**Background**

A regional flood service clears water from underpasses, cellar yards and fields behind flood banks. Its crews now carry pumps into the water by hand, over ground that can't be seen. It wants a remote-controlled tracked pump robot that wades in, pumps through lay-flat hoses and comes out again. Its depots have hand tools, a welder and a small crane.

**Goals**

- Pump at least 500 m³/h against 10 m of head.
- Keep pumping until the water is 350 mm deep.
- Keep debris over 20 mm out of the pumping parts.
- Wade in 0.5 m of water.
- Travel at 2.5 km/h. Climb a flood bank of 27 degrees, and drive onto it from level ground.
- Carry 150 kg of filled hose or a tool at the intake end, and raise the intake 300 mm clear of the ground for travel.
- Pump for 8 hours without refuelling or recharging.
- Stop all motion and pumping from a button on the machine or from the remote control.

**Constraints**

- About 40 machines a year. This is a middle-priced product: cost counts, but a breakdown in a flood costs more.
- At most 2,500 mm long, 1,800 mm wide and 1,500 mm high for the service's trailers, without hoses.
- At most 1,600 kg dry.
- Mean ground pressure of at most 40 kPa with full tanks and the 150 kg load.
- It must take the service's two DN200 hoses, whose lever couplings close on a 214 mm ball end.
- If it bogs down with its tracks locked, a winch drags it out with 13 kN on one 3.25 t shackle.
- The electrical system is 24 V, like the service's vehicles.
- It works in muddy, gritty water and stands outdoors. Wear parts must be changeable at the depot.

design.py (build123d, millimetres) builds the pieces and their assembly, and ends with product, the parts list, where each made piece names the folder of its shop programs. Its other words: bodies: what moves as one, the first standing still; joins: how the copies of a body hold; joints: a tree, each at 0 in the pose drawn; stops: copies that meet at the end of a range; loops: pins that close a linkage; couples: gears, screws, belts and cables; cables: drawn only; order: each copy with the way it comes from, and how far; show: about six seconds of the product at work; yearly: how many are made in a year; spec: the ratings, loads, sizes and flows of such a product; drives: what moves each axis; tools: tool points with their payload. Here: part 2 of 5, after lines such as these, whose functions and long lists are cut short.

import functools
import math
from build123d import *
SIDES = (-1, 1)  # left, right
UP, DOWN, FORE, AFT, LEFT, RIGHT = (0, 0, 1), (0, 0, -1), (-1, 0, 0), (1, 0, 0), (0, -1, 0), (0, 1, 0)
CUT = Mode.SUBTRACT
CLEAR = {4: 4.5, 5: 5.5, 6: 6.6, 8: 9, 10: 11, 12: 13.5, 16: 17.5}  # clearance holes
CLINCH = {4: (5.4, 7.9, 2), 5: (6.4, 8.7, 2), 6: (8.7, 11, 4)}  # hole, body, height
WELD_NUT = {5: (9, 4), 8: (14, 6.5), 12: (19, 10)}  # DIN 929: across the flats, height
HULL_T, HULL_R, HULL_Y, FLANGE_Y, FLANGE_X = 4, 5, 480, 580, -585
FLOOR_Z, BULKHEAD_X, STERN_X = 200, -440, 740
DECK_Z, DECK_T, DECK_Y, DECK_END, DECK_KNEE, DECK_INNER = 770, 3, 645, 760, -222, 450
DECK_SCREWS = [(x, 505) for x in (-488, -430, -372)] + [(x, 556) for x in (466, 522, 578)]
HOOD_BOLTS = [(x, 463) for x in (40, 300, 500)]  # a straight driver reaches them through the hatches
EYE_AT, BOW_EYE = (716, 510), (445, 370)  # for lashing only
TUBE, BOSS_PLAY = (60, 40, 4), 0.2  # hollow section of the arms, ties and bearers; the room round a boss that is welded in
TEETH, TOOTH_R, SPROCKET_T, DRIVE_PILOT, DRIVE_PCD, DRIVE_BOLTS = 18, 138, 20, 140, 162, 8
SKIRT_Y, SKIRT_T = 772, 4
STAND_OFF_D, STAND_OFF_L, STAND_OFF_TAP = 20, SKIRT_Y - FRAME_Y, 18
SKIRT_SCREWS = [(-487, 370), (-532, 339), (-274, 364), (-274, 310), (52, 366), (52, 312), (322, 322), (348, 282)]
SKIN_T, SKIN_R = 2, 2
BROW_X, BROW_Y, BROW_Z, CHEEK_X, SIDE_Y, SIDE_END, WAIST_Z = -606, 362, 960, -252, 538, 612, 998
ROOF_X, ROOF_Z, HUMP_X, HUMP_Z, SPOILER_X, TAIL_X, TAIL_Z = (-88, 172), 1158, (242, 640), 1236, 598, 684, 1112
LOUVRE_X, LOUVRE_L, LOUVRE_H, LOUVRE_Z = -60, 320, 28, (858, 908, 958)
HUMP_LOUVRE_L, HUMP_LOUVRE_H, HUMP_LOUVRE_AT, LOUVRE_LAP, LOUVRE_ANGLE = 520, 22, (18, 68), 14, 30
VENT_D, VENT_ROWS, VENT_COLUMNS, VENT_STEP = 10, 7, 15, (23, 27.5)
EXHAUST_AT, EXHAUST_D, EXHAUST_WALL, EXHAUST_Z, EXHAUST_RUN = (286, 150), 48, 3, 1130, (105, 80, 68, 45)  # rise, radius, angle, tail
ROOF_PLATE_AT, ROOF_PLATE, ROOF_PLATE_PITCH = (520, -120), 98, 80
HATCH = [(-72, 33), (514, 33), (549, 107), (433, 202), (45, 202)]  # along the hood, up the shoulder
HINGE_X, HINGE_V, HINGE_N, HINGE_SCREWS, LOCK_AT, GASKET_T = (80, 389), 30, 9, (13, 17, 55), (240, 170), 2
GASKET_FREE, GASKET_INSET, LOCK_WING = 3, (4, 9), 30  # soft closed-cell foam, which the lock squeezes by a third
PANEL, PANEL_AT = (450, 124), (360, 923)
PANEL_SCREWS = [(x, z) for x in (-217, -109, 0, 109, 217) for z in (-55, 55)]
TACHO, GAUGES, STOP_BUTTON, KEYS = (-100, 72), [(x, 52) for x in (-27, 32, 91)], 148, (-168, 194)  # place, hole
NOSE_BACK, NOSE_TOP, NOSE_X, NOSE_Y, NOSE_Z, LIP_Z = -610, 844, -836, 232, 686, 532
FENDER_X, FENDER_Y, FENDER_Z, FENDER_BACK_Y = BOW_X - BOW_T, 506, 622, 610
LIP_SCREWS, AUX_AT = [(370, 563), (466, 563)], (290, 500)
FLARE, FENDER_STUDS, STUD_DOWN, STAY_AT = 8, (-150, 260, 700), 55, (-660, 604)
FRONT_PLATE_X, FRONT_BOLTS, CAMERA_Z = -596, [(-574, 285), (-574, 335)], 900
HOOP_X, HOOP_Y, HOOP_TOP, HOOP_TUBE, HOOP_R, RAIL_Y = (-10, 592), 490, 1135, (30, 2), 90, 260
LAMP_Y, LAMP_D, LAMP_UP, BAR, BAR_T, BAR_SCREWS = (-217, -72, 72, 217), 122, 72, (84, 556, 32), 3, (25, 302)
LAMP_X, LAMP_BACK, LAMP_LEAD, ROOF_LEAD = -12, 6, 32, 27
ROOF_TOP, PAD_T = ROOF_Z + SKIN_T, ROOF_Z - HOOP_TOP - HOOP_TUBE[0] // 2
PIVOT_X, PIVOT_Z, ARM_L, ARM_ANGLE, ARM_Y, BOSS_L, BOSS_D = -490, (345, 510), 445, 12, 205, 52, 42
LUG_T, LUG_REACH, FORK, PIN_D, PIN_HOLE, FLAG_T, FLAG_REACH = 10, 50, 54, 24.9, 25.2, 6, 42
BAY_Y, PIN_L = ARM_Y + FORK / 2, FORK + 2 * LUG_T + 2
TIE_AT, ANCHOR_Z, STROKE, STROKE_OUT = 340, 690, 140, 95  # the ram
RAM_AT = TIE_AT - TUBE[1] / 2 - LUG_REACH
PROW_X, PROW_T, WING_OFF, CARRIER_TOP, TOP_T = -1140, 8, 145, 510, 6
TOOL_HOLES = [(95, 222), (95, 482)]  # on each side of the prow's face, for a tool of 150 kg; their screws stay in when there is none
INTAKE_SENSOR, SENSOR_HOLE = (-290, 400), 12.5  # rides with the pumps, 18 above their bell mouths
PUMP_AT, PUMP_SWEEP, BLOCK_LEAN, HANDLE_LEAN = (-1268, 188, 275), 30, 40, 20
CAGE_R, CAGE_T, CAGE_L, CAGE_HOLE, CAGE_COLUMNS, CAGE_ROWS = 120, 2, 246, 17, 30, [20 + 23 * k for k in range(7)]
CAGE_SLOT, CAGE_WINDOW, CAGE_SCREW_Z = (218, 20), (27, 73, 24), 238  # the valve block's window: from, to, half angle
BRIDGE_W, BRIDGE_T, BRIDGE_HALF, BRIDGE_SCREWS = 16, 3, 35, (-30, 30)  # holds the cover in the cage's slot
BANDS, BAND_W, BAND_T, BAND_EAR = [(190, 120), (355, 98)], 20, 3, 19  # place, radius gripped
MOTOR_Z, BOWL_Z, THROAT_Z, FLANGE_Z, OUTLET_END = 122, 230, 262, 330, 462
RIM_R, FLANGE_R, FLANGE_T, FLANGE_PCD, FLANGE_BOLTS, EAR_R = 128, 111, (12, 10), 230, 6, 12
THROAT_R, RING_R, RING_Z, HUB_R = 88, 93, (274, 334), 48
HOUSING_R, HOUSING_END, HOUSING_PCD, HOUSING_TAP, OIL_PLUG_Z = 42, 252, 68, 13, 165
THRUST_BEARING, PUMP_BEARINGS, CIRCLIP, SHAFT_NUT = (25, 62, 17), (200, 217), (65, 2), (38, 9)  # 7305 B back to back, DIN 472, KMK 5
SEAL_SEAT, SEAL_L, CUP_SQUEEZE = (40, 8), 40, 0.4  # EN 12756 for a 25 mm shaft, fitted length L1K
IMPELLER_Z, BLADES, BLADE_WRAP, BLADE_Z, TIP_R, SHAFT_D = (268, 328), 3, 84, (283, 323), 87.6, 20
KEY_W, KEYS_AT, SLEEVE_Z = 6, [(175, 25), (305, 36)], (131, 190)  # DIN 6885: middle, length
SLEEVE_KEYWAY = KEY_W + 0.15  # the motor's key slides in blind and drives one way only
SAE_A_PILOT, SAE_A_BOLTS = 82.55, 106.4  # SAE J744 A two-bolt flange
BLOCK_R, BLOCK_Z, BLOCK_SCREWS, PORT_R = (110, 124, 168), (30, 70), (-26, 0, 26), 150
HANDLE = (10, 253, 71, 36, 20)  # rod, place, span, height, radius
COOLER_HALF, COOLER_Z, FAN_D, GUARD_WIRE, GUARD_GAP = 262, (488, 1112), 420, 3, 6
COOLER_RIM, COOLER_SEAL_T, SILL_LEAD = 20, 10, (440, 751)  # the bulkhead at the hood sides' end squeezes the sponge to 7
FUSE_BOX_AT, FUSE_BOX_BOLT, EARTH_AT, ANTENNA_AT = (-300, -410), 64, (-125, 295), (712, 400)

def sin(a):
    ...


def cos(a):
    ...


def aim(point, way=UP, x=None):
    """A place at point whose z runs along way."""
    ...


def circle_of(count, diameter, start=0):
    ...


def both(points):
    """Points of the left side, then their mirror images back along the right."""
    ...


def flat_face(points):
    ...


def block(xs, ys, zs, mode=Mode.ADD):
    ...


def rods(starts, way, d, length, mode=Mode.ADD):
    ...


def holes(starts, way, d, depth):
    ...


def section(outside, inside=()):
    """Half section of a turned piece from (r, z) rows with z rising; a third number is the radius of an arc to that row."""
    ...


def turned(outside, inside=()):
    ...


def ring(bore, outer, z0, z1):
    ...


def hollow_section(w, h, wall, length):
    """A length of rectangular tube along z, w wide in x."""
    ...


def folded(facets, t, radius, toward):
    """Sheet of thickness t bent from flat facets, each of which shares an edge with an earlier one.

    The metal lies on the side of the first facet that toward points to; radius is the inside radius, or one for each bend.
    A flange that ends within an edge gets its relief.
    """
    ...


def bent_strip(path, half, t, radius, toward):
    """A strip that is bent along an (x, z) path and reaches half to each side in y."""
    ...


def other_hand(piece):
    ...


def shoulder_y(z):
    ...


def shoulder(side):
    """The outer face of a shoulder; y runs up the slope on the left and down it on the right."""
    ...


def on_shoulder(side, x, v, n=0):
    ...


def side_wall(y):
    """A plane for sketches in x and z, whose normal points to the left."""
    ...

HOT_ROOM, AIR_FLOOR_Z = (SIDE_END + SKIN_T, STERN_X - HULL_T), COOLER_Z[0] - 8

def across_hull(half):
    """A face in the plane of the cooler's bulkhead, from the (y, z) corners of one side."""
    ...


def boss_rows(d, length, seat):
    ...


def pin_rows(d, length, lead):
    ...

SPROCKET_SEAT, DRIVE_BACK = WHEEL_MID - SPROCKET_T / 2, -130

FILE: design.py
def make_drive_hub():
    z = SPROCKET_SEAT
    with BuildPart() as part:
        revolve(section([(74, 50.2), (74, z - 20), (92, z - 18), (92, z), (70, z), (70, z + 24), (68, z + 26), (68, 170), (64, 174), (56, 174), (56, 177)],
                        [(40.05, 50.2), (40.05, 140.2), (0, 140.2), (0, 177)]), Axis.Z)
        holes([(x, y, z) for x, y in circle_of(DRIVE_BOLTS, DRIVE_PCD)], DOWN, 10, 20)
        rods([(x, y, 177) for x, y in circle_of(2, 70)], UP, 16, 4)
    return part.part


def make_stand_off():
    with BuildPart() as part:
        Cylinder(STAND_OFF_D / 2, STAND_OFF_L, align=(Align.CENTER, Align.CENTER, Align.MIN))
        holes([(0, 0, STAND_OFF_L)], DOWN, 8, STAND_OFF_TAP)
    return part.part


def make_skirt():
    with BuildPart() as part:
        with BuildSketch(side_wall(0)) as plate:
            Polygon((-578, 178), (618, 178), (368, 462), (-772, 488), align=None)
            for x, r in ((-772, 56), (618, 34), (368, 12), (-578, 12)):
                fillet(min(plate.vertices(), key=lambda v: abs(v.X - x)), r)
            with Locations((97, 243)):
                SlotOverall(655, 22, mode=CUT)
            with Locations(*SKIRT_SCREWS):
                Circle(CLEAR[8] / 2, mode=CUT)
        extrude(amount=SKIRT_T / 2, both=True)
    return part.part


# ---------------------------------------------------------------- deck and skin

def flare(x, down, out=0):
    """A point on the left deck's hanging flange."""
    return (x, -DECK_Y - down * sin(FLARE) - out * cos(FLARE), DECK_Z - down * cos(FLARE) + out * sin(FLARE))


FLARE_OUT = (0, -cos(FLARE), sin(FLARE))


@functools.cache
def make_left_deck():
    start = DECK_KNEE + 25
    top = [(BROW_X, FENDER_BACK_Y - 1), (DECK_KNEE, DECK_Y - 2), (start - 10, DECK_Y), (start, DECK_Y), (DECK_END, DECK_Y), (DECK_END, 0), (TAIL_X - 2, 0),
           (TAIL_X - 2, DECK_INNER - 30), (TAIL_X - 30, DECK_INNER), (-380, DECK_INNER), (BULKHEAD_X, 345), (BULKHEAD_X, 260), (BROW_X, 260)]
    with BuildPart() as part:
        add(folded([[(x, -y, DECK_Z) for x, y in top], [flare(start, 0), flare(DECK_END, 0), flare(DECK_END, 92), flare(start, 92)]], DECK_T, 3, DOWN))
        for d, places in ((CLEAR[8], DECK_SCREWS + FRONT_BOLTS), (CLINCH[6][0], HOOD_BOLTS), (CLEAR[16], [EYE_AT])):
            holes([(x, -y, DECK_Z) for x, y in places], DOWN, d, DECK_T)
        holes([flare(x, STUD_DOWN, -DECK_T) for x in FENDER_STUDS], FLARE_OUT, CLEAR[6], DECK_T)
    return part.part


@functools.cache
def make_left_side_fender():
    knee, foot = flare(DECK_KNEE, 0), flare(DECK_KNEE + 20, 104)
    back, tuck = (BROW_X, -FENDER_BACK_Y - 1, DECK_Z), (-370, -567, 630)
    tip = (FENDER_X + 3, -FENDER_Y - 3, FENDER_Z - 1)
    short_of = lambda corner, *others: [Vector(corner) + (Vector(p) - Vector(corner)).normalized() * 8 for p in others]  # reliefs where two bends meet
    (a, b, c), (d, e, f, g) = short_of(knee, foot, tuck, back), short_of(tuck, foot, knee, back, tip)
    root = [Vector(tuck) + (Vector(tip) - Vector(tuck)) * ((STAY_AT[0] + u - tuck[0]) / (tip[0] - tuck[0])) for u in (25, -25)]  # a stay to the hull
    heel = [Vector(p.X, -HULL_Y, p.Z) for p in root]
    with BuildPart() as part:
        add(folded([[a, knee, flare(DECK_END, 0), flare(DECK_END, 140), foot], [a, foot, d, e, b], [b, e, f, back, c], [back, f, g, *root, tip],
                    root + heel[::-1], heel + [p - Vector(0, 0, 32) for p in heel[::-1]]], SKIN_T, SKIN_R, LEFT))
        holes([(STAY_AT[0], -HULL_Y, STAY_AT[1])], LEFT, CLEAR[6], SKIN_T)
        with BuildSketch(Plane(flare(0, 0), x_dir=AFT, z_dir=FLARE_OUT)) as marks:
            with Locations(*[(-95 + 124 * k, -72) for k in range(6)]):
                Polygon((0, 0), (70, 0), (94, 40), (24, 40), align=None)
            fillet(marks.vertices(), 5)
        extrude(amount=SKIN_T, mode=CUT)
        holes([flare(x, STUD_DOWN) for x in FENDER_STUDS], FLARE_OUT, 6, SKIN_T)
    return part.part


def nose_y(x):
    return NOSE_Y + (BROW_Y - NOSE_Y) * (x - NOSE_X) / (NOSE_BACK - NOSE_X)


def make_nose():
    edge = [(NOSE_BACK, BROW_Y, NOSE_TOP), (NOSE_X, NOSE_Y, NOSE_Z)]
    heel = FENDER_X - 4
    cheek = edge + [(NOSE_X, NOSE_Y, LIP_Z), (heel, nose_y(heel), LIP_Z), (heel, nose_y(heel), FENDER_Z - 14), (NOSE_BACK, BROW_Y, NOSE_TOP - 16)]
    lip = [(NOSE_X, NOSE_Y, NOSE_Z), (NOSE_X, NOSE_Y - 12, NOSE_Z - 28)]
    with BuildPart() as part:
        add(folded([both(edge), *[[(x, s * y, z) for x, y, z in cheek] for s in SIDES], both(lip)], SKIN_T, SKIN_R, UP))
    return part.part


@functools.cache
def make_left_corner_fender():
    apex, back = (NOSE_BACK, -BROW_Y - 2.4, NOSE_TOP - 1), (NOSE_BACK, -FENDER_BACK_Y, DECK_Z + 1)
    outer, inner = (FENDER_X, -FENDER_Y, FENDER_Z), (FENDER_X, -nose_y(FENDER_X) - 2.4, FENDER_Z)
    with BuildPart() as part:
        add(folded([[apex, outer, inner], [apex, back, outer], [inner, outer, (*outer[:2], LIP_Z), (*inner[:2], LIP_Z)],
                    [apex, back, (NOSE_BACK, 25 - FENDER_BACK_Y, DECK_Z - 16), (*apex[:2], DECK_Z - 16)]], SKIN_T, SKIN_R, UP))
        holes([(FENDER_X, -y, z) for y, z in LIP_SCREWS], FORE, CLEAR[6], SKIN_T)
    return part.part


def make_right_deck():
    with BuildPart() as part:
        add(other_hand(make_left_deck()))
        holes([(*ANTENNA_AT, DECK_Z)], DOWN, 12.5, DECK_T)
    return part.part


def make_right_side_fender():
    return other_hand(make_left_side_fender())


def make_right_corner_fender():
    return other_hand(make_left_corner_fender())


HUMP_FRONT = Plane((ROOF_X[1], 0, ROOF_Z), x_dir=LEFT, z_dir=(ROOF_Z - HUMP_Z, 0, HUMP_X[0] - ROOF_X[1]))
BAR_HOLES = [(HOOP_X[0] + a * BAR_SCREWS[0], s * BAR_SCREWS[1]) for s in SIDES for a in SIDES]
ROOF_PLATE_HOLES = [(ROOF_PLATE_AT[0] + a * ROOF_PLATE_PITCH / 2, ROOF_PLATE_AT[1] + b * ROOF_PLATE_PITCH / 2) for a in SIDES for b in SIDES]
RIDGE = [(x, shoulder_y(z), z) for x, z in ((ROOF_X[0], ROOF_Z), (ROOF_X[1], ROOF_Z), (HUMP_X[0], HUMP_Z), (HUMP_X[1], HUMP_Z), (SPOILER_X, ROOF_Z), (TAIL_X, TAIL_Z))]


def make_hood_roof():
    line = [(BROW_X, BROW_Y, BROW_Z), *RIDGE]
    with BuildPart() as part:
        add(folded([both(line[k:k + 2]) for k in range(len(line) - 1)], SKIN_T, SKIN_R, UP))
        with BuildSketch(HUMP_FRONT):
            with Locations(*[(0, v + HUMP_LOUVRE_H / 2) for v in HUMP_LOUVRE_AT]):
                RectangleRounded(HUMP_LOUVRE_L, HUMP_LOUVRE_H, 3)
        extrude(amount=SKIN_T, mode=CUT)
        with BuildSketch(Plane.XY.offset(HUMP_Z)):
            with Locations((EXHAUST_AT[0] + 22, EXHAUST_AT[1])):
                SlotOverall(108, 64)
            with Locations(ROOF_PLATE_AT):
                Circle(36)
            with Locations(*ROOF_PLATE_HOLES):
                Circle(CLINCH[4][0] / 2)
        extrude(amount=SKIN_T, mode=CUT)
        holes([(x, y, ROOF_Z) for x, y in BAR_HOLES], UP, CLEAR[8], SKIN_T)
        holes([(HOOP_X[0] + ROOF_LEAD, 0, ROOF_Z)], UP, 16, SKIN_T)
    return part.part


def hatch_outline(plane, inset, bore=None):
    with BuildSketch(plane) as sketch:
        Polygon(*HATCH, align=None)
        if inset:
            offset(amount=-inset, kind=Kind.INTERSECTION)
        fillet(sketch.vertices(), 8)
        if bore:
            add(hatch_outline(Plane.XY, bore), mode=CUT)
    return sketch.sketch


@functools.cache
def hood_side():
    low, waist = [[(x, -SIDE_Y, z) for x in (CHEEK_X, SIDE_END)] for z in (DECK_Z + SKIN_T, WAIST_Z)]
    flange = [(x, -SIDE_Y, DECK_Z + SKIN_T) for x in (CHEEK_X + 30, SIDE_END - 30)]
    (x0, x1), narrow = (HOOP_X[0] + 28, HOOP_X[1] - 28), SIDE_Y - 29
    edge = [(flange[1][0], narrow), (x1, narrow), (x1, DECK_INNER), (x0, DECK_INNER), (x0, narrow), (flange[0][0], narrow)]  # wide between the hoops' legs
    with BuildPart() as part:
        add(folded([[low[0], *flange, low[1], *waist[::-1]], waist + [(x, -y, z) for x, y, z in RIDGE[::-1]],
                    [waist[0], (ROOF_X[0], -shoulder_y(ROOF_Z), ROOF_Z), (BROW_X, -BROW_Y, BROW_Z)],
                    flange + [(x, -y, DECK_Z + SKIN_T) for x, y in edge]], SKIN_T, SKIN_R, LEFT))
        with BuildSketch(side_wall(-SIDE_Y)):
            with Locations(*[(LOUVRE_X, z + LOUVRE_H / 2) for z in LOUVRE_Z]):
                RectangleRounded(LOUVRE_L, LOUVRE_H, 3)
        extrude(amount=SKIN_T, mode=CUT)
        extrude(hatch_outline(shoulder(-1), 13), amount=-SKIN_T, mode=CUT)
        holes([on_shoulder(-1, x + a * HINGE_SCREWS[0], HINGE_SCREWS[1]) for x in HINGE_X for a in SIDES], -shoulder(-1).z_dir, CLINCH[5][0], SKIN_T)
        holes([(x, -y, DECK_Z) for x, y in HOOD_BOLTS], UP, CLEAR[6], SKIN_T)
    return part.part


def make_left_hood_side():
    with BuildPart() as part:
        add(hood_side())
        with BuildSketch(side_wall(-SIDE_Y)):
            with Locations(PANEL_AT):
                RectangleRounded(PANEL[0] - 26, PANEL[1] - 36, 10)
                with Locations(*PANEL_SCREWS):
                    Circle(CLINCH[4][0] / 2)
        extrude(amount=SKIN_T, mode=CUT)
    return part.part


def make_right_hood_side():
    return other_hand(hood_side())


CHEEK_L = math.hypot(CHEEK_X - BROW_X, SIDE_Y - BROW_Y)


def make_hood_cheek():
    with BuildPart() as part:
        with BuildSketch(side_wall(0)):
            Polygon((0, DECK_Z), (CHEEK_L, DECK_Z), (CHEEK_L, WAIST_Z), (0, BROW_Z), align=None)
            with Locations((CHEEK_L / 2, 868)):
                with GridLocations(*VENT_STEP, VENT_COLUMNS, VENT_ROWS):
                    Circle(VENT_D / 2, mode=CUT)
        extrude(amount=SKIN_T / 2, both=True)
    return part.part


def make_hood_tail():
    y = shoulder_y(TAIL_Z)
    corner = [(TAIL_X, y, DECK_Z), (TAIL_X, y, TAIL_Z)]
    with BuildPart() as part:
        add(folded([both(corner), *[[(x, s * y, z) for x, y, z in corner + [(SIDE_END, SIDE_Y, WAIST_Z), (SIDE_END, SIDE_Y, DECK_Z)]] for s in SIDES]], SKIN_T, SKIN_R, AFT))
        with BuildSketch(Plane.YZ.offset(TAIL_X)):  # the cooler's air leaves here
            with Locations((0, 940)):
                with GridLocations(132, 17, 6, 18):
                    SlotOverall(122, 11)
        extrude(amount=SKIN_T, mode=CUT)
    return part.part


def make_cooler_bulkhead():  # shuts the cooler's hot side off from the bay that its fan draws from
    side = SIDE_Y - SKIN_T * (SIDE_Y - shoulder_y(TAIL_Z)) / (TAIL_X - SIDE_END)
    top, window = ROOF_Z - (HOT_ROOM[0] - SPOILER_X) * (ROOF_Z - TAIL_Z) / (TAIL_X - SPOILER_X), COOLER_HALF - COOLER_RIM
    with BuildPart() as part:
        extrude(across_hull([(window, COOLER_Z[1] - COOLER_RIM), (window, DECK_Z), (side, DECK_Z), (side, WAIST_Z + SIDE_Y - side), (shoulder_y(top), top)]), amount=SKIN_T, dir=AFT)
    return part.part


def make_louvre(length, height):
    """x runs up the wall from the slot's lower edge, z into the hood."""
    with BuildPart() as part:
        add(bent_strip([(-LOUVRE_LAP, 0), (0, 0), ((height + 4) * cos(LOUVRE_ANGLE), (height + 4) * sin(LOUVRE_ANGLE))], length / 2 + 4, SKIN_T, SKIN_R, UP))
    return part.part


CAMERA_STUD, TILT_Y = 28, -130  # the tilt sensor stands beside the camera, on studs of the same spacing


def make_front_plate():
    x, foot = FRONT_PLATE_X, DECK_Z
    wall = [(x, BROW_Y - 2, BROW_Z + 1), (x, BROW_Y - 2, foot), (x, 262, foot), (x, 235, foot + 62)]
    with BuildPart() as part:
        add(folded([both(wall), *[[(u, s * y, foot) for u, y in ((x, BROW_Y - 2), (x, 262), (x + 40, 262), (x + 40, BROW_Y - 2))] for s in SIDES]], DECK_T, 3, AFT))
        holes([(u, s * y, foot) for u, y in FRONT_BOLTS for s in SIDES], UP, CLEAR[8], DECK_T)
        holes([(x, 0, CAMERA_Z)], AFT, 14, DECK_T)
        holes([(x, y + s * CAMERA_STUD, CAMERA_Z) for y in (0, TILT_Y) for s in SIDES], AFT, 6, DECK_T)
    return part.part


HOOP_KNEE = HOOP_TOP - 127
HOOP_PATH = [(-HOOP_Y, DECK_Z), (-HOOP_Y, HOOP_KNEE), (HOOP_TOP - HOOP_KNEE - HOOP_Y, HOOP_TOP), (HOOP_Y - HOOP_TOP + HOOP_KNEE, HOOP_TOP), (HOOP_Y, HOOP_KNEE), (HOOP_Y, DECK_Z)]


def make_hoop():
    size, wall = HOOP_TUBE
    with BuildPart() as part:
        with BuildLine(Plane.YZ):
            FilletPolyline(*HOOP_PATH, radius=HOOP_R)
        with BuildSketch(Plane((0, *HOOP_PATH[0]))):
            RectangleRounded(size, size, 1.5 * wall)
            RectangleRounded(size - 2 * wall, size - 2 * wall, 0.5 * wall, mode=CUT)
        sweep()
    return part.part


def make_rail():
    return hollow_section(HOOP_TUBE[0], *HOOP_TUBE, HOOP_X[1] - HOOP_X[0] - HOOP_TUBE[0])


def make_roof_pad():
    with BuildPart() as part:
        with BuildSketch():
            RectangleRounded(76, 28, 5)
            with GridLocations(2 * BAR_SCREWS[0], 0, 2, 1):
                Circle(4, mode=CUT)
        extrude(amount=PAD_T)
    return part.part


def make_hatch():
    with BuildPart() as part:
        extrude(hatch_outline(Plane.XY, 0), amount=SKIN_T / 2, both=True)
        holes([(x + a * HINGE_SCREWS[0], HINGE_SCREWS[2], -SKIN_T) for x in HINGE_X for a in SIDES], UP, CLEAR[5], 2 * SKIN_T)
        holes([(*LOCK_AT, -SKIN_T)], UP, 22.4, 2 * SKIN_T)
    return part.part


def make_hatch_gasket():
    with BuildPart() as part:
        extrude(hatch_outline(Plane.XY, *GASKET_INSET), amount=GASKET_FREE / 2, both=True)
    return part.part


HATCH_TOP, LEAF_T = GASKET_T + SKIN_T, 5


def make_fixed_leaf():
    """y runs up the shoulder from the hinge's pin, z outward from the hood."""
    with BuildPart() as part:
        block((-22, 22), (HINGE_SCREWS[1] - HINGE_V - 7, -5.5), (0, LEAF_T))
        for s in SIDES:
            block((s * 10.1, s * 22), (-6, 0), (0, HINGE_N))
            rods([(s * 10.1, 0, HINGE_N)], (s, 0, 0), 9.6, 11.9)
        rods([(-11, 0, HINGE_N)], AFT, 4, 22)
        with Locations(*[(s * HINGE_SCREWS[0], HINGE_SCREWS[1] - HINGE_V, LEAF_T) for s in SIDES]):
            CounterSinkHole(CLEAR[5] / 2, 5.6, LEAF_T, 90)
    return part.part


def make_moving_leaf():
    with BuildPart() as part:
        block((-20, 20), (5.5, HINGE_SCREWS[2] - HINGE_V + 6), (HATCH_TOP, HATCH_TOP + 8))
        block((-10, 10), (0, 6), (HINGE_N - 4, HINGE_N + 3))
        rods([(-10, 0, HINGE_N)], AFT, 9.6, 20)
        holes([(-10, 0, HINGE_N)], AFT, 4.1, 20)
        holes([(s * HINGE_SCREWS[0], HINGE_SCREWS[2] - HINGE_V, HATCH_TOP) for s in SIDES], UP, 5, 7)
    return part.part


LOCK_DEEP = 14


def make_lock_housing():
    return turned([(11, -LOCK_DEEP), (11, 0), (17, 0), (17, 3), (13, 8)], [(7, -LOCK_DEEP), (7, 3), (9, 3), (9, 8)])


def make_lock_spindle():
    with BuildPart() as part:
        revolve(section([(6.95, -LOCK_DEEP - 0.1), (6.95, 3.05), (8.9, 3.05), (8.9, 8)]), Axis.Z)
        block((-2, 2), (-8, 8), (8, 9))
        block((-2, 2), (-LOCK_WING / 2, LOCK_WING / 2), (9, 20))
        block((-4, 4), (-4, 4), (-LOCK_DEEP - 3, -LOCK_DEEP))
        holes([(0, 0, -LOCK_DEEP - 3)], UP, 5, 10)
    return part.part


def make_lock_cam():
    catch = -HATCH_TOP - SKIN_T
    with BuildPart() as part:
        block((-9, 9), (-9, 21), (-LOCK_DEEP - 3.1, -LOCK_DEEP - 0.1))
        block((-7, 7), (18, 21), (-LOCK_DEEP - 1, catch - 2))
        block((-11, 11), (18, 29), (catch - 3, catch - 2))
        for z, width, length in ((catch - 2, 22, 11), (catch, 8, 6)):  # ramps on its sides and its tip draw the hatch down on the gasket
            with BuildSketch(Plane((0, 18, z))):
                Rectangle(width, length, align=(Align.CENTER, Align.MIN))
        loft()
        block((-4.05, 4.05), (-4.05, 4.05), (-LOCK_DEEP - 4, -LOCK_DEEP), CUT)
    return part.part


def make_roof_plate():
    with BuildPart() as part:
        with BuildSketch():
            RectangleRounded(ROOF_PLATE, ROOF_PLATE, 4)
            with GridLocations(ROOF_PLATE_PITCH, ROOF_PLATE_PITCH, 2, 2):
                Circle(CLEAR[4] / 2, mode=CUT)
        extrude(amount=SKIN_T)
    return part.part


GAUGE_DOWN = -5


def make_panel():
    with BuildPart() as part:
        with BuildSketch():
            RectangleRounded(*PANEL, 4)
            for x, d in [TACHO, *GAUGES, *[(x, 22) for x in (STOP_BUTTON, *KEYS)]]:
                with Locations((x, 0 if d > 60 else GAUGE_DOWN)):
                    Circle(d / 2 + 0.2, mode=CUT)
            with Locations(*PANEL_SCREWS):
                Circle(CLEAR[4] / 2, mode=CUT)
        extrude(amount=SKIN_T)
    return part.part


def make_gauge(d):
    r = d / 2
    return turned([(r, -45), (r, 0), (r + 2.8, 0), (r + 2.8, 3), (r, 6, 3)], [(0, -45), (0, 1), (r - 3, 1), (r - 3, 4), (r - 4.5, 4), (r - 4.5, 6)])


def make_dial(d):
    r = d / 2 - 3
    with BuildPart() as part:
        revolve(section([(r, 1), (r, 4)]), Axis.Z)
        with BuildSketch(Plane.XY.offset(4)):
            with PolarLocations(r - 5, 9, -45, 270, endpoint=True):
                Rectangle(5, 1)
        extrude(amount=-0.5, mode=CUT)
        with BuildSketch(Plane.XY.offset(4).rotated((0, 0, 225))):
            Polygon((0, -1.5), (r - 9, -0.5), (r - 9, 0.5), (0, 1.5), align=None)
            Circle(3.5)
        extrude(amount=1)
    return part.part


def make_stop_button():
    return turned([(11, -42), (11, 0), (14.5, 0), (14.5, 8), (9, 8), (9, 14), (19, 14), (19, 21), (12, 26, 12)])


def make_key_switch():
    with BuildPart() as part:
        revolve(section([(11, -32), (11, 0), (16, 0), (16, 4), (11, 9)]), Axis.Z)
        block((-1.5, 1.5), (-5, 5), (9, 16))
        rods([(-2, 0, 26), (-2, -38, 26)], AFT, 24, 4)
        with Locations((0, -19, 26)):
            Torus(12, 1)
        block((-1, 1), (-75, -48), (22, 30))
    return part.part


ISOLATOR_DEEP, ISOLATOR_STUD, ISOLATOR_STUD_L = 50, 15, 22


def make_isolator():
    """Its body and two booted M10 studs lie behind the panel, its nut in front."""
    with BuildPart() as part:
        revolve(section([(24, -ISOLATOR_DEEP), (26, 2 - ISOLATOR_DEEP), (26, 0), (11, 0), (11, 11), (10, 12)]), Axis.Z)
        rods([(0, s * ISOLATOR_STUD, -ISOLATOR_DEEP) for s in SIDES], DOWN, 16, ISOLATOR_STUD_L)
        block((-1.5, 1.5), (-5, 5), (12, 19))
        rods([(-2, 0, 27)], AFT, 20, 4)
    return part.part


def make_lamp_bar():
    w, length, h = BAR
    with BuildPart() as part:
        add(bent_strip([(-w / 2, 0), (-w / 2, h), (w / 2, h), (w / 2, 0)], length / 2, BAR_T, 3, AFT))
        holes([(LAMP_X, y, h) for y in LAMP_Y], DOWN, CLEAR[10], BAR_T)
        holes([(LAMP_X + LAMP_LEAD, y, h) for y in LAMP_Y], DOWN, 8, BAR_T)
    return part.part


def make_lamp_foot():
    """x runs outward from the bar's end."""
    w, out = BAR[0] / 2 + 3, BAR_SCREWS[1] - BAR[1] / 2
    with BuildPart() as part:
        add(folded([both([(0, w, 0), (out + 16, w, 0)]), both([(0, w, 0), (0, w, 36), (0, w - 22, 58)])], BAR_T, 3, UP))
        holes([(out, s * BAR_SCREWS[0], 0) for s in SIDES], UP, CLEAR[8], BAR_T)
    return part.part


LAMP_BEAM = aim((0, 0, LAMP_UP), FORE, UP)


def make_lamp_body():
    r = LAMP_D / 2
    with BuildPart() as part:
        add(LAMP_BEAM * turned([(30, -LAMP_BACK), (r, 22, 36), (r, 48), (r - 2, 50)], [(0, -LAMP_BACK), (0, 42), (r - 6, 42), (r - 6, 47), (r - 8, 47), (r - 8, 50)]))
        block((-20, 12), (-17, 17), (0, LAMP_UP - 28))
        holes([(0, 0, 0)], UP, 10, 20)
    return part.part


def make_lamp_lens():
    r = LAMP_D / 2 - 6
    with BuildPart() as part:
        revolve(section([(r, 42), (r, 47), (r - 2, 47), (r - 2, 52), (r - 4, 54)], [(0, 42), (0, 52), (r - 7, 52), (r - 7, 54)]), Axis.Z)
        with Locations((0, 0, 52), *[(x, y, 52) for x, y in circle_of(8, 66)]):  # a reflector cup for each LED
            Cone(4, 11, 6, align=(Align.CENTER, Align.CENTER, Align.MAX), mode=CUT)
    return part.part


def make_tail_pipe():
    rise, radius, angle, tail = EXHAUST_RUN
    with BuildPart() as part:
        with BuildLine(Plane.XZ):
            Line((0, 0), (0, rise))
            bend = JernArc((0, rise), (0, 1), radius, -angle)
            PolarLine(bend @ 1, tail, direction=bend % 1)
        with BuildSketch():
            Circle(EXHAUST_D / 2)
            Circle(EXHAUST_D / 2 - EXHAUST_WALL, mode=CUT)
        sweep()
    return part.part


# ---------------------------------------------------------------- lift

def on_arm(z, run, y=0):
    """A point so far along the arm whose pivot is at height z."""
    return Vector(PIVOT_X - run * cos(ARM_ANGLE), y, z - run * sin(ARM_ANGLE))


ARM_WAY = (on_arm(0, 1) - on_arm(0, 0)).normalized()
CARRIER_X = on_arm(0, ARM_L).X - LUG_REACH
ANCHOR, RAM_PIN = Vector(PIVOT_X, 0, ANCHOR_Z), on_arm(PIVOT_Z[0], RAM_AT)
RAM_WAY, RAM_L = (RAM_PIN - ANCHOR).normalized(), (RAM_PIN - ANCHOR).length
ARM_OVER, PIVOT_RISE = 30, PIVOT_Z[1] - PIVOT_Z[0]


def make_arm():
    with BuildPart() as part:
        add(hollow_section(*TUBE, ARM_L + 2 * ARM_OVER))
        holes([(0, -TUBE[1] / 2, s * ARM_L / 2) for s in SIDES], RIGHT, BOSS_D + BOSS_PLAY, TUBE[1])
    return part.part


BOSS = boss_rows(BOSS_D, BOSS_L, 30)  # seat for an ISO 4379 bush, bored after welding


def make_arm_boss():
    return turned(*BOSS)


def make_tie():
    return hollow_section(*TUBE, 2 * ARM_Y - TUBE[1])

def make_pivot_lug():
    """x runs out from the plate that it stands on; the lower pin is at z = 0."""
    nose = LUG_REACH + 30
    with BuildPart() as part:
        with BuildSketch(side_wall(0)) as plate:
            Polygon((0, -45), (nose, -30), (nose, PIVOT_RISE + 30), (0, PIVOT_RISE + 45), align=None)
            fillet(plate.vertices().group_by(Axis.X)[-1], 25)
            with Locations((LUG_REACH, 0), (LUG_REACH, PIVOT_RISE)):
                Circle(PIN_HOLE / 2, mode=CUT)
            with Locations((LUG_REACH, FLAG_REACH), (LUG_REACH, PIVOT_RISE - FLAG_REACH)):
                Circle(4, mode=CUT)
        extrude(amount=LUG_T / 2, both=True)
    return part.part


def make_ram_lug():
    with BuildPart() as part:
        with BuildSketch(side_wall(0)) as plate:
            Polygon((0, -24), (LUG_REACH, -28), (LUG_REACH + FLAG_REACH + 16, -14), (LUG_REACH + FLAG_REACH + 16, 14), (LUG_REACH, 28), (0, 24), align=None)
            fillet(plate.vertices().filter_by(lambda v: v.X > 1), 10)
            with Locations((LUG_REACH, 0)):
                Circle(PIN_HOLE / 2, mode=CUT)
            with Locations((LUG_REACH + FLAG_REACH, 0)):
                Circle(4, mode=CUT)
        extrude(amount=LUG_T / 2, both=True)
    return part.part


PIN = pin_rows(PIN_D, PIN_L, 2)


def make_pin():
    return turned(PIN)


def make_flag():
    with BuildPart() as part:
        with BuildSketch():
            with Locations((FLAG_REACH / 2 - 2, 0)):
                SlotCenterToCenter(FLAG_REACH - 4, 34)
            Circle(10.1, mode=CUT)
            with Locations((FLAG_REACH, 0)):
                Circle(CLEAR[8] / 2, mode=CUT)
        extrude(amount=-FLAG_T)
    return part.part


BORE_START, PISTON = 80, 42
RAM_PORTS = (BORE_START + 12, BORE_START + STROKE + PISTON - 12)


def make_ram_barrel():
    """z runs from the anchor pin to the rod's eye, y along the pins."""
    end = BORE_START + STROKE + PISTON
    with BuildPart() as part:
        revolve(section([(18, 52), (30, 62), (30, end + 10), (33, end + 10), (33, end + 45), (22, end + 50)], [(0, 52), (0, BORE_START), (25, BORE_START), (25, end), (14.05, end), (14.05, end + 50)]), Axis.Z)
        block((-16, 16), (-16, 16), (0, 58))
        rods([(0, -BOSS_L / 2, 0)], RIGHT, 46, BOSS_L)
        holes([(0, -BOSS_L / 2, 0)], RIGHT, 25, BOSS_L)
        block((-18, 18), (26, 62), (RAM_PORTS[0] - 16, RAM_PORTS[0] + 50))  # load-holding valve
        rods([(0, 40, RAM_PORTS[0] + 50)], UP, 10, RAM_PORTS[1] - RAM_PORTS[0] - 50)
        rods([(0, 26, RAM_PORTS[1])], RIGHT, 22, 22)
    return part.part


def make_ram_rod():
    z = BORE_START + STROKE_OUT
    with BuildPart() as part:
        revolve(section([(24.95, z), (24.95, z + PISTON), (14, z + PISTON), (14, RAM_L - 15)]), Axis.Z)
        rods([(0, -BOSS_L / 2, RAM_L)], RIGHT, 46, BOSS_L)
        holes([(0, -BOSS_L / 2, RAM_L)], RIGHT, 25, BOSS_L)
    return part.part


def pump_axes(side):
    """Along a pump, and level across it toward the carrier."""
    return Vector(sin(PUMP_SWEEP), side * cos(PUMP_SWEEP), 0), Vector(cos(PUMP_SWEEP), -side * sin(PUMP_SWEEP), 0)


def by_pump(side, run, across, z):
    along, over = pump_axes(side)
    return Vector(PUMP_AT[0], side * PUMP_AT[1], z) + along * run + over * across


def wing_run(x):
    return (x - by_pump(1, 0, WING_OFF, 0).X) / sin(PUMP_SWEEP)


PROW_TOP, PROW_FOOT = CARRIER_TOP - TOP_T, 200
WING = [(wing_run(PROW_X), PROW_FOOT), (wing_run(PROW_X), PROW_TOP), (wing_run(CARRIER_X), PROW_TOP), (455, 435), (455, 410), (424, 385), (422, 280),
        (455, 255), (455, 222), (420, 205), (400, 150), (130, 150)]


def make_prow():
    wings = [[by_pump(s, run, WING_OFF, z) for run, z in WING] for s in SIDES]
    with BuildPart() as part:
        add(folded([wings[0][:2] + wings[1][1::-1], *wings], PROW_T, 12, AFT))
        for s in SIDES:
            with BuildSketch(Plane(by_pump(s, 0, WING_OFF, 0), x_dir=pump_axes(s)[0], z_dir=pump_axes(s)[1] * s)) as window:
                Polygon((55, 350), (160, 380), (235, 470), (55, 470), align=None)
                fillet(window.vertices(), 8)
            extrude(amount=PROW_T + 1, both=True, mode=CUT)
        with BuildSketch(Plane.YZ.offset(PROW_X)):
            with Locations((0, 350)):
                RectangleRounded(160, 220, 25)
        extrude(amount=PROW_T, mode=CUT)
        holes([(PROW_X, s * y, z) for s in SIDES for y, z in TOOL_HOLES], AFT, CLEAR[12], PROW_T)
    return part.part


def make_carrier_top():
    corners = [by_pump(1, wing_run(x), WING_OFF + 3, PROW_TOP) for x in (PROW_X + 1, CARRIER_X - 3)]
    with BuildPart() as part:
        with BuildSketch(Plane.XY.offset(PROW_TOP)) as plate:
            Polygon(*[p[:2] for p in both([tuple(c) for c in corners])], align=None)
            fillet(plate.vertices(), 8)
            with Locations(*[(-1045, y) for y in (-132, 0, 132)]):
                RectangleRounded(52, 84, 4, mode=CUT)
        extrude(amount=TOP_T)
    return part.part


def make_carrier_back():
    inner = by_pump(1, 0, WING_OFF + PROW_T, 0)
    half = inner.Y + (CARRIER_X - PROW_T - inner.X) / math.tan(math.radians(PUMP_SWEEP))
    with BuildPart() as part:
        with BuildSketch(Plane.YZ.offset(CARRIER_X - PROW_T)):
            with Locations((0, (PROW_TOP + PROW_FOOT) / 2)):
                Rectangle(2 * half, PROW_TOP - PROW_FOOT)
                RectangleRounded(270, 190, 30, mode=CUT)
            with Locations(INTAKE_SENSOR):
                Circle(SENSOR_HOLE / 2, mode=CUT)
        extrude(amount=PROW_T)
    return part.part


BAND_WRAP, BAND_TILT, LINER_T, LINER_SQUEEZE = 80, 45, 4, 0.8  # the ears meet when the liners are squeezed by a fifth


def band_r(gripped):
    return gripped + LINER_T - LINER_SQUEEZE


def make_band(gripped):
    """Half of a split clamp, on the +x side of the pump."""
    r = band_r(gripped)
    root, tip = r / sin(BAND_WRAP), r + BAND_EAR + 10
    with BuildPart() as part:
        add(bent_strip([(0, -tip), (0, -root), (r / cos(BAND_WRAP), 0), (0, root), (0, tip)], BAND_W / 2, BAND_T, (3, r, 3), AFT))
        holes([(0, 0, s * (r + BAND_EAR)) for s in SIDES], AFT, CLEAR[8], BAND_T)
    return part.part


def make_liner(gripped):
    r, half = band_r(gripped), BAND_WRAP - 2
    with BuildPart() as part:
        with BuildSketch(Plane.XY.rotated((0, -half, 0))):
            with Locations((r - LINER_T / 2, 0)):
                Rectangle(LINER_T, BAND_W)
        revolve(axis=Axis.Y, revolution_arc=2 * half)
    return part.part


def make_saddle(gripped):
    r = band_r(gripped)
    with BuildPart() as part:
        with BuildSketch(side_wall(0)):
            Polygon((0.5 * r, -0.95 * r), (WING_OFF, -0.95 * r), (WING_OFF, 0.35 * r), (0.5 * r, 0.35 * r), align=None)
            Circle(r + BAND_T, mode=CUT)
        extrude(amount=PROW_T / 2, both=True)
    return part.part


# ---------------------------------------------------------------- water pumps

def cage_holes(cover=False):
    """Angle, place along the cage and length of each hole of the cage or of its cover; the seam lies opposite the window."""
    angles, (_, end, half) = [360 * (k + 0.5) / CAGE_COLUMNS - 180 for k in range(CAGE_COLUMNS)], CAGE_WINDOW
    rows = [(z, CAGE_HOLE) for z in CAGE_ROWS] + [CAGE_SLOT]
    return [(a, z, h) for a in angles for z, h in rows if (abs(a) < half) == cover and not (abs(a) < BRIDGE_HALF and z == BRIDGE_Z) and not (cover and z < end)]


CAGE_SCREWS, BRIDGE_Z, COVER_HALF = (0, 120, 240), CAGE_ROWS[3], CAGE_WINDOW[2] - 0.25
BRIDGE_NUT_R = math.sqrt((CAGE_R - CAGE_T) ** 2 - (WELD_NUT[5][0] / 2 / cos(30)) ** 2)  # a weld nut stands on its corners inside the cage


def sector(r0, r1, z0, z1, half):
    with BuildPart() as part:
        with BuildSketch(Plane.XZ.rotated((0, 0, -half))):
            with Locations(((r0 + r1) / 2, (z0 + z1) / 2)):
                Rectangle(r1 - r0, z1 - z0)
        revolve(axis=Axis.Z, revolution_arc=2 * half)
    return part.part


def cage_hole(a, z, h):
    corner = Vector(cos(a), sin(a), 0) * (CAGE_R - 15) + Vector(-sin(a), cos(a), 0) * (CAGE_HOLE / 2) + Vector(0, 0, z - h / 2)
    return Solid.make_box(h, CAGE_HOLE, 20, Plane(corner, x_dir=UP, z_dir=(cos(a), sin(a), 0)))


def screw_holes(angles, z, d):
    for a in angles:
        holes([((CAGE_R - 5) * cos(a), (CAGE_R - 5) * sin(a), z)], (cos(a), sin(a), 0), d, 10)


def make_cage():
    """The window runs out at the open end, so that the cage slides off past the valve block."""
    with BuildPart() as part:
        add(ring(2 * (CAGE_R - CAGE_T), 2 * CAGE_R, 0, CAGE_L))
        add([cage_hole(*spot) for spot in cage_holes()], mode=CUT)
        add(sector(CAGE_R - 5, CAGE_R + 1, CAGE_WINDOW[0], CAGE_L, CAGE_WINDOW[2]), mode=CUT)
        screw_holes(CAGE_SCREWS[1:], CAGE_SCREW_Z, CLEAR[5])
        screw_holes(BRIDGE_SCREWS, BRIDGE_Z, CLEAR[5])
    return part.part


def make_cage_cover():
    with BuildPart() as part:
        add(sector(CAGE_R - CAGE_T, CAGE_R, CAGE_WINDOW[1], CAGE_L, COVER_HALF))
        add([cage_hole(*spot) for spot in cage_holes(True)], mode=CUT)
        screw_holes(CAGE_SCREWS[:1], CAGE_SCREW_Z, CLEAR[5])
    return part.part


def make_cage_bridge():
    with BuildPart() as part:
        add(sector(CAGE_R, CAGE_R + BRIDGE_T, BRIDGE_Z - BRIDGE_W / 2, BRIDGE_Z + BRIDGE_W / 2, BRIDGE_HALF))
        screw_holes(BRIDGE_SCREWS, BRIDGE_Z, CLEAR[5])
    return part.part


def make_cage_end():
    with BuildPart() as part:
        with BuildSketch():
            Circle(CAGE_R - CAGE_T - 0.1)
            for r, count in ((22, 4), (42, 4), (62, 8), (82, 8), (102, 8)):
                span = 360 / count - math.degrees(19 / r)
                for k in range(count):
                    SlotArc(Edge.make_circle(r, start_angle=360 * (k + 0.5) / count - span / 2, end_angle=360 * (k + 0.5) / count + span / 2), 12, mode=CUT)
        extrude(amount=CAGE_T)
    return part.part


WAIST, RIM_GROOVE = [(RIM_R, 260), (106, 312)], (RIM_R - 1, 256, 258)
BOWL_OUT = [(CAGE_R - CAGE_T - 1.1, BOWL_Z), (CAGE_R - CAGE_T - 0.1, BOWL_Z + 1), (CAGE_R - CAGE_T - 0.1, CAGE_L), (RIM_R - 1, CAGE_L), (RIM_R, CAGE_L + 1),
            *WAIST, (WAIST[1][0], FLANGE_Z - FLANGE_T[0]), (RIM_R, FLANGE_Z - FLANGE_T[0]), (RIM_R, FLANGE_Z)]
BELL_MOUTH = [(107, BOWL_Z), (THROAT_R - 1, THROAT_Z, -48)]
BOWL_IN = BELL_MOUTH + [(THROAT_R, THROAT_Z), (THROAT_R, RING_Z[0]), (RING_R, RING_Z[0]), (RING_R, FLANGE_Z - 1), (RING_R + 0.5, FLANGE_Z)]
SPIDER = [(HUB_R + 2, BOWL_Z), (HUB_R + 3, THROAT_Z)], [(HOUSING_R + 0.5, BOWL_Z), (HOUSING_R, BOWL_Z + 1), (HOUSING_R, HOUSING_END), (23, HOUSING_END), (23, THROAT_Z)]
STRUTS, CAST_R, RING_BOLT_ANGLE = (60, 180, 300), 3, 150
FLANGE_HOLES = circle_of(FLANGE_BOLTS, FLANGE_PCD, 30)


def ring_bolt_seat(side):
    """Square to the cone of the waist, at its middle."""
    (r0, z0), (r1, z1) = WAIST
    return Rot(0, 0, -side * RING_BOLT_ANGLE) * aim(((r0 + r1) / 2, 0, (z0 + z1) / 2), (z1 - z0, 0, r0 - r1), (r1 - r0, 0, z1 - z0))


def flange_outline():
    with BuildSketch() as sketch:
        Circle(FLANGE_R)
        with Locations(*FLANGE_HOLES):
            Circle(EAR_R)
        fillet(sketch.vertices().filter_by(lambda v: any(abs(math.dist((v.X, v.Y), c) - EAR_R) < 0.01 for c in FLANGE_HOLES) and math.hypot(v.X, v.Y) < FLANGE_R + 0.01), 12)
    return sketch.sketch


def spoked(hub, rim, angles, rs, zs, ts):
    """A cast hub and rim, joined by drafted radial walls whose thickness runs through ts, with fillets at their roots."""
    profile = [(rs[0], s * t / 2, z) for s, t, z in ((-1, ts[0], zs[0]), (1, ts[0], zs[0]), (1, ts[1], zs[1]), (-1, ts[1], zs[1]))]
    with BuildPart() as part:
        revolve(hub, Axis.Z)
        revolve(rim, Axis.Z)
        add([Solid.extrude(flat_face(profile), (rs[1] - rs[0], 0, 0)).rotate(Axis.Z, a) for a in angles])
        fillet(part.edges().filter_by(lambda e: e.geom_type not in (GeomType.LINE, GeomType.CIRCLE) and e.length > 20), CAST_R)
    return part.part


def struts():
    ends = BOWL_Z, THROAT_Z
    return spoked(section(SPIDER[0], [(HUB_R - 4, z) for z in ends]), section([(112, z) for z in ends], BELL_MOUTH), STRUTS, (HUB_R - 2, 110), ends, (10, 12))


def make_bowl():
    with BuildPart() as part:
        revolve(section(BOWL_OUT, BOWL_IN), Axis.Z)
        revolve(section(*SPIDER), Axis.Z)
        add(struts())
        add(ring(2 * RIM_GROOVE[0], 2 * RIM_R + 2, *RIM_GROOVE[1:]), mode=CUT)
        with BuildSketch(Plane.XY.offset(FLANGE_Z)):
            Circle(RIM_R + 1)
            add(flange_outline(), mode=CUT)
        extrude(amount=-FLANGE_T[0], mode=CUT)
        holes([(x, y, FLANGE_Z) for x, y in FLANGE_HOLES], DOWN, 8, FLANGE_T[0])
        with Locations(*[(x, y, THROAT_Z) for x, y in circle_of(6, HOUSING_PCD)]):
            CounterSinkHole(CLEAR[6] / 2, 6.75, THROAT_Z - HOUSING_END, 90)
        for a in STRUTS:
            holes([(CAGE_R * cos(a), CAGE_R * sin(a), CAGE_SCREW_Z)], (-cos(a), -sin(a), 0), 5, 12)
        for seat in (Plane(ring_bolt_seat(s)) for s in SIDES):
            holes([seat.origin + seat.z_dir], -seat.z_dir, 8, 16)
    return part.part


# The guide vanes meet the impeller's swirl at 52 degrees and turn it straight
VANES, VANE_Z, VANE_BEND, VANE_WRAP, VANE_START, VANE_ROOT = 4, RING_Z[1] + 1, 80, 42, 62, 2.5
VANE_WIDTHS = [(0, 5.5), (10, 10), (25, 9.5), (45, 7.5), (70, 6.5), (97, 4.5)]  # from the leading edge
# The ball end of a DN200 lever coupling: the hose's socket seals on the ball, and its claws hook behind the shoulder, in 21 mm of free neck
SHOULDER_Z, MOUTH_GROOVE = 386, (95, 444, 448)
DIFFUSER_OUT = [(BANDS[1][1], FLANGE_Z), (BANDS[1][1], SHOULDER_Z), (107, SHOULDER_Z), (99, MOUTH_GROOVE[1], 220), (98, MOUTH_GROOVE[2]), (98, OUTLET_END - 1), (97, OUTLET_END)]
DIFFUSER_IN = [(RING_R + 0.12, FLANGE_Z), (RING_R + 0.12, RING_Z[1]), (THROAT_R, RING_Z[1]), (THROAT_R, VANE_Z), (91, OUTLET_END)]
CONE, CONE_HOLLOW = [(HUB_R, VANE_Z), (45, 372), (4, 456, 260), (2, 458)], [(40, VANE_Z), (37, 372), (14, 426), (7, 434)]


def vane_section(run, width):
    angle = -VANE_WRAP * max(0, 1 - run / VANE_BEND) ** 2
    return Wire.make_polygon([(r, s * width / 2, VANE_Z + run) for r, s in ((5, -1), (93, -1), (93, 1), (5, 1))]).rotate(Axis.Z, angle)


@functools.cache
def vanes():
    vane = Solid.make_loft([vane_section(*station) for station in VANE_WIDTHS])
    with BuildPart() as part:
        revolve(section(CONE), Axis.Z)
        revolve(section([(95, VANE_Z), (95, OUTLET_END)], DIFFUSER_IN[3:]), Axis.Z)
        add([vane.rotate(Axis.Z, VANE_START + 360 * k / VANES) for k in range(VANES)])
        fillet(part.edges().filter_by(lambda e: e.geom_type not in (GeomType.LINE, GeomType.CIRCLE) and e.bounding_box().size.Z > 10), VANE_ROOT)
    return part.part


def make_diffuser():
    with BuildPart() as part:
        revolve(section(DIFFUSER_OUT, DIFFUSER_IN), Axis.Z)
        with BuildSketch(Plane.XY.offset(FLANGE_Z)):
            add(flange_outline())
            Circle(BANDS[1][1] - 1, mode=CUT)
        extrude(amount=FLANGE_T[1])
        add(vanes())
        revolve(section(CONE_HOLLOW), Axis.Z, mode=CUT)
        add(ring(2 * MOUTH_GROOVE[0], 2 * RIM_R, *MOUTH_GROOVE[1:]), mode=CUT)
        holes([(x, y, FLANGE_Z) for x, y in FLANGE_HOLES], UP, CLEAR[8], FLANGE_T[1])
    return part.part


WEAR_RING = ([(RING_R - 0.5, RING_Z[0]), (RING_R + 0.045, RING_Z[0] + 2), (RING_R + 0.045, RING_Z[1] - 1), (RING_R - 0.5, RING_Z[1])],
             [(THROAT_R, RING_Z[0]), (THROAT_R, RING_Z[1] - 1), (THROAT_R + 0.5, RING_Z[1])])
O_RING, O_RING_DEEP, MOTOR_FACE_R = (SAE_A_PILOT, 2), 1.6, 48  # the motor's flange covers the recess all round and squeezes the O-ring by a fifth
# The housing is an oil bath for the bearings and the seal's faces. The bearings lie between a shoulder and a circlip, the seal's seat against a shoulder of its own
THRUST_R, THRUST_END, SEAT_FLOOR = THRUST_BEARING[1] / 2, PUMP_BEARINGS[1] + THRUST_BEARING[2], HOUSING_END - SEAL_SEAT[1]
CIRCLIP_GROOVE = (CIRCLIP[0] / 2, PUMP_BEARINGS[0] - 2.15, PUMP_BEARINGS[0])
IMPELLER_SEAT = SEAT_FLOOR + SEAL_L  # the seal's head reaches into the impeller's hollow back
IMPELLER_WEB, IMPELLER_HOLLOW = (IMPELLER_SEAT + 2, IMPELLER_SEAT + 13), (20, 41)
HOUSING = ([(62, MOTOR_Z), (63, MOTOR_Z + 1), (63, MOTOR_Z + 18), (HOUSING_R - 0.05, MOTOR_Z + 18), (HOUSING_R - 0.05, HOUSING_END - 1), (HOUSING_R - 1, HOUSING_END)],
           [(44, MOTOR_Z), (44, MOTOR_Z + O_RING_DEEP), (SAE_A_PILOT / 2 + 0.03, MOTOR_Z + O_RING_DEEP), (SAE_A_PILOT / 2 + 0.03, MOTOR_Z + 6.5), (THRUST_R + 1, MOTOR_Z + 6.5), (THRUST_R, MOTOR_Z + 7.5),
            (THRUST_R, THRUST_END), (26, THRUST_END), (26, SEAT_FLOOR - 4), (17, SEAT_FLOOR - 4),
            (17, SEAT_FLOOR), (SEAL_SEAT[0] / 2, SEAT_FLOOR), (SEAL_SEAT[0] / 2, HOUSING_END - 1.5), (SEAL_SEAT[0] / 2 + 0.5, HOUSING_END)])
OIL_PLUGS = (0, 180)  # fill and drain


def make_wear_ring():
    return turned(*WEAR_RING)


def make_housing():
    with BuildPart() as part:
        revolve(section(*HOUSING), Axis.Z)
        add(ring(2 * THRUST_R - 2, 2 * CIRCLIP_GROOVE[0], *CIRCLIP_GROOVE[1:]), mode=CUT)
        for a in OIL_PLUGS:
            holes([(0, 0, OIL_PLUG_Z)], (cos(a), sin(a), 0), 10, HOUSING_R)
        holes([(0, s * SAE_A_BOLTS / 2, MOTOR_Z) for s in SIDES], UP, 10, 18)
        holes([(x, y, HOUSING_END) for x, y in circle_of(6, HOUSING_PCD)], DOWN, 6, HOUSING_TAP)
    return part.part


SLEEVE = ([(17, SLEEVE_Z[0]), (18, SLEEVE_Z[0] + 1), (18, SLEEVE_Z[1] - 1), (17, SLEEVE_Z[1])],
          [(10.5, SLEEVE_Z[0]), (10, SLEEVE_Z[0] + 0.5), (10, SLEEVE_Z[1] - 0.5), (10.5, SLEEVE_Z[1])])
SHAFT_R, JOURNAL_R, SHAFT_START, SHAFT_END = SHAFT_D / 2 - 0.015, THRUST_BEARING[0] / 2 + 0.005, 160, 355  # journal k5
NUT_RELIEF, NOSE_RELIEF = (11.3, PUMP_BEARINGS[0] - 1, PUMP_BEARINGS[0] + 2), (6.5, IMPELLER_Z[1] - 3, IMPELLER_Z[1] + 1)  # behind M25 x 1.5 and M16
SHAFT = [(9, SHAFT_START), (SHAFT_R, SHAFT_START + 1), (SHAFT_R, SLEEVE_Z[1]), (11.5, SLEEVE_Z[1]), (12.5, SLEEVE_Z[1] + 1), (12.5, NUT_RELIEF[1]), (JOURNAL_R, NUT_RELIEF[2]), (JOURNAL_R, THRUST_END),
         (16, THRUST_END), (16, THRUST_END + 4), (12.5, THRUST_END + 4), (12.5, IMPELLER_SEAT - 1), (12.2, IMPELLER_SEAT),
         (SHAFT_R, IMPELLER_SEAT), (SHAFT_R, NOSE_RELIEF[1]), (8, NOSE_RELIEF[1]), (8, SHAFT_END - 1.5), (6.5, SHAFT_END)]
KEY_FLOOR, KEY_TOP = 6.5, 12.8


def make_circlip():
    with BuildPart() as part:
        with BuildSketch():
            Circle(CIRCLIP[0] / 2)
            with Locations((1.5, 0)):
                Circle(CIRCLIP[0] / 2 - 4.7, mode=CUT)
            with Locations((THRUST_R, 0)):
                Rectangle(12, 14, mode=CUT)
        extrude(amount=-CIRCLIP[1])
    return part.part


def make_shaft_nut():
    d, height = SHAFT_NUT
    with BuildPart() as part:
        revolve(section([(16, 0), (d / 2, 2), (d / 2, height)], [(12.5, 0), (12.5, height)]), Axis.Z)
        with PolarLocations(d / 2, 4):
            Box(4, 5, 2 * height, mode=CUT)
    return part.part


def key_shape(middle, length):
    with BuildSketch(Plane((KEY_FLOOR, 0, middle), x_dir=UP, z_dir=AFT)) as sketch:
        SlotOverall(length, KEY_W)
    return sketch.sketch


def make_key(middle, length):
    with BuildPart() as part:
        extrude(key_shape(middle, length), amount=KEY_W)
    return part.part


def make_shaft():
    with BuildPart() as part:
        revolve(section(SHAFT), Axis.Z)
        for r, z0, z1 in (NUT_RELIEF, NOSE_RELIEF):
            add(ring(2 * r, 30, z0, z1), mode=CUT)
        for key in KEYS_AT:
            extrude(key_shape(*key), amount=KEY_W, mode=CUT)
    return part.part


def make_sleeve():
    with BuildPart() as part:
        revolve(section(*SLEEVE), Axis.Z)
        block((0, KEY_TOP), (-SLEEVE_KEYWAY / 2, SLEEVE_KEYWAY / 2), SLEEVE_Z, CUT)
        holes([(0, 0, KEYS_AT[0][0])], FORE, 6, 20)
    return part.part


def blade_stations():
    """Angle, height and axial thickness along a blade, from its leading edge; the pitch grows toward the trailing edge."""
    return [(-BLADE_WRAP * f, BLADE_Z[0] + (BLADE_Z[1] - BLADE_Z[0]) * f * (0.75 + 0.25 * f), t) for f, t in ((0, 3), (0.25, 6), (0.5, 7), (0.75, 6), (1, 3))]


def radial_wire(angle, r0, r1, z0, z1):
    return Wire.make_polygon([(r * cos(angle), r * sin(angle), z) for r, z in ((r0, z0), (r1, z0), (r1, z1), (r0, z1))])


def blade_section(angle, z, t):
    root, r = HUB_R - 0.3, 2.5
    with BuildLine(Plane.XZ.rotated((0, 0, angle))) as line:
        FilletPolyline((root, z - t / 2 - r - 1), (root, z - t / 2), (95, z - t / 2), radius=r)
        Line((95, z - t / 2), (95, z + t / 2))
        FilletPolyline((95, z + t / 2), (root, z + t / 2), (root, z + t / 2 + r + 1), radius=r)
        Polyline((root, z + t / 2 + r + 1), (root - 3, z), (root, z - t / 2 - r - 1))
    return line.wire()


def impeller_body(tip, stock=0):
    blade = Solid.make_loft([blade_section(*station) for station in blade_stations()])
    z0, z1, seat = IMPELLER_Z[0] - stock, IMPELLER_Z[1] + stock, IMPELLER_SEAT - stock
    (back, front), (boss, rim), r = IMPELLER_WEB, IMPELLER_HOLLOW, CAST_R
    with BuildPart() as part:
        add([blade.rotate(Axis.Z, 360 * k / BLADES) for k in range(BLADES)])
        rods([(0, 0, z0)], UP, 2 * tip, z1 - z0, Mode.INTERSECT)
        revolve(section([(HUB_R, z0), (HUB_R, z1)], [(rim, z0), (rim, back - r), (rim - r, back, r), (boss + r / 2, back), (boss, back - r / 2, r / 2), (boss, seat), (0, seat),
                                                     (0, z1), (boss, z1), (boss, front + r), (boss + r, front, r), (rim - r, front), (rim, front + r, r), (rim, z1)]), Axis.Z)
    return part.part


def make_impeller():
    with BuildPart() as part:
        add(impeller_body(TIP_R))
        holes([(0, 0, IMPELLER_Z[0])], UP, SHAFT_D, IMPELLER_Z[1] - IMPELLER_Z[0])
        block((0, KEY_TOP), (-KEY_W / 2 - 0.02, KEY_W / 2 + 0.02), IMPELLER_Z, CUT)
    return part.part


HANDLE_PATH = [(RIM_R, HANDLE[1]), (RIM_R + HANDLE[3], HANDLE[1]), (RIM_R + HANDLE[3], HANDLE[1] + HANDLE[2]), (FLANGE_R, HANDLE[1] + HANDLE[2])]


def make_handle():
    d, z, *_, radius = HANDLE
    with BuildPart() as part:
        with BuildLine(Plane.XZ):
            FilletPolyline(*HANDLE_PATH, radius=radius)
        with BuildSketch(Plane((RIM_R, 0, z), z_dir=AFT)):
            Circle(d / 2)
        sweep()
    return part.part


def make_ring_bolt():
    with BuildPart() as part:  # M8 ring bolt for a tether rope
        revolve(section([(4, -12), (4, 0), (7, 0), (5, 7)]), Axis.Z)
        with Locations((0, 0, 23)):
            Torus(18.5, 2.5, rotation=(90, 0, 0))
    return part.part


BLOCK_SCREW_Z, MOTOR_FLANGE = 45, 14


def make_motor_case():
    with BuildPart() as part:
        revolve(section([(38, 16), (42, 20), (42, MOTOR_Z), (SAE_A_PILOT / 2, MOTOR_Z), (SAE_A_PILOT / 2, MOTOR_Z + 6)], [(0, 16), (0, 60), (16, 60), (16, 100), (10.05, 100), (10.05, MOTOR_Z + 6)]), Axis.Z)
        with BuildSketch(Plane.XY.offset(MOTOR_Z)):
            Polygon((-36, -30), (-12, -65), (12, -65), (36, -30), (36, 30), (12, 65), (-12, 65), (-36, 30), align=None)
            Circle(MOTOR_FACE_R)
            Circle(30, mode=CUT)
        extrude(amount=-MOTOR_FLANGE)
        block((20, BLOCK_R[0]), (-38, 38), BLOCK_Z)
        holes([(0, s * SAE_A_BOLTS / 2, MOTOR_Z) for s in SIDES], DOWN, CLEAR[10], MOTOR_FLANGE)
        holes([(BLOCK_R[0], y, BLOCK_SCREW_Z) for y in BLOCK_SCREWS], FORE, 8, 18)
    return part.part


def make_motor_shaft():
    with BuildPart() as part:
        revolve(section([(15.9, 60.1), (15.9, 99.9), (SHAFT_R, 99.9), (SHAFT_R, SHAFT_START - 2), (9, SHAFT_START - 1)]), Axis.Z)
        extrude(key_shape(144, 25), amount=KEY_W)
    return part.part
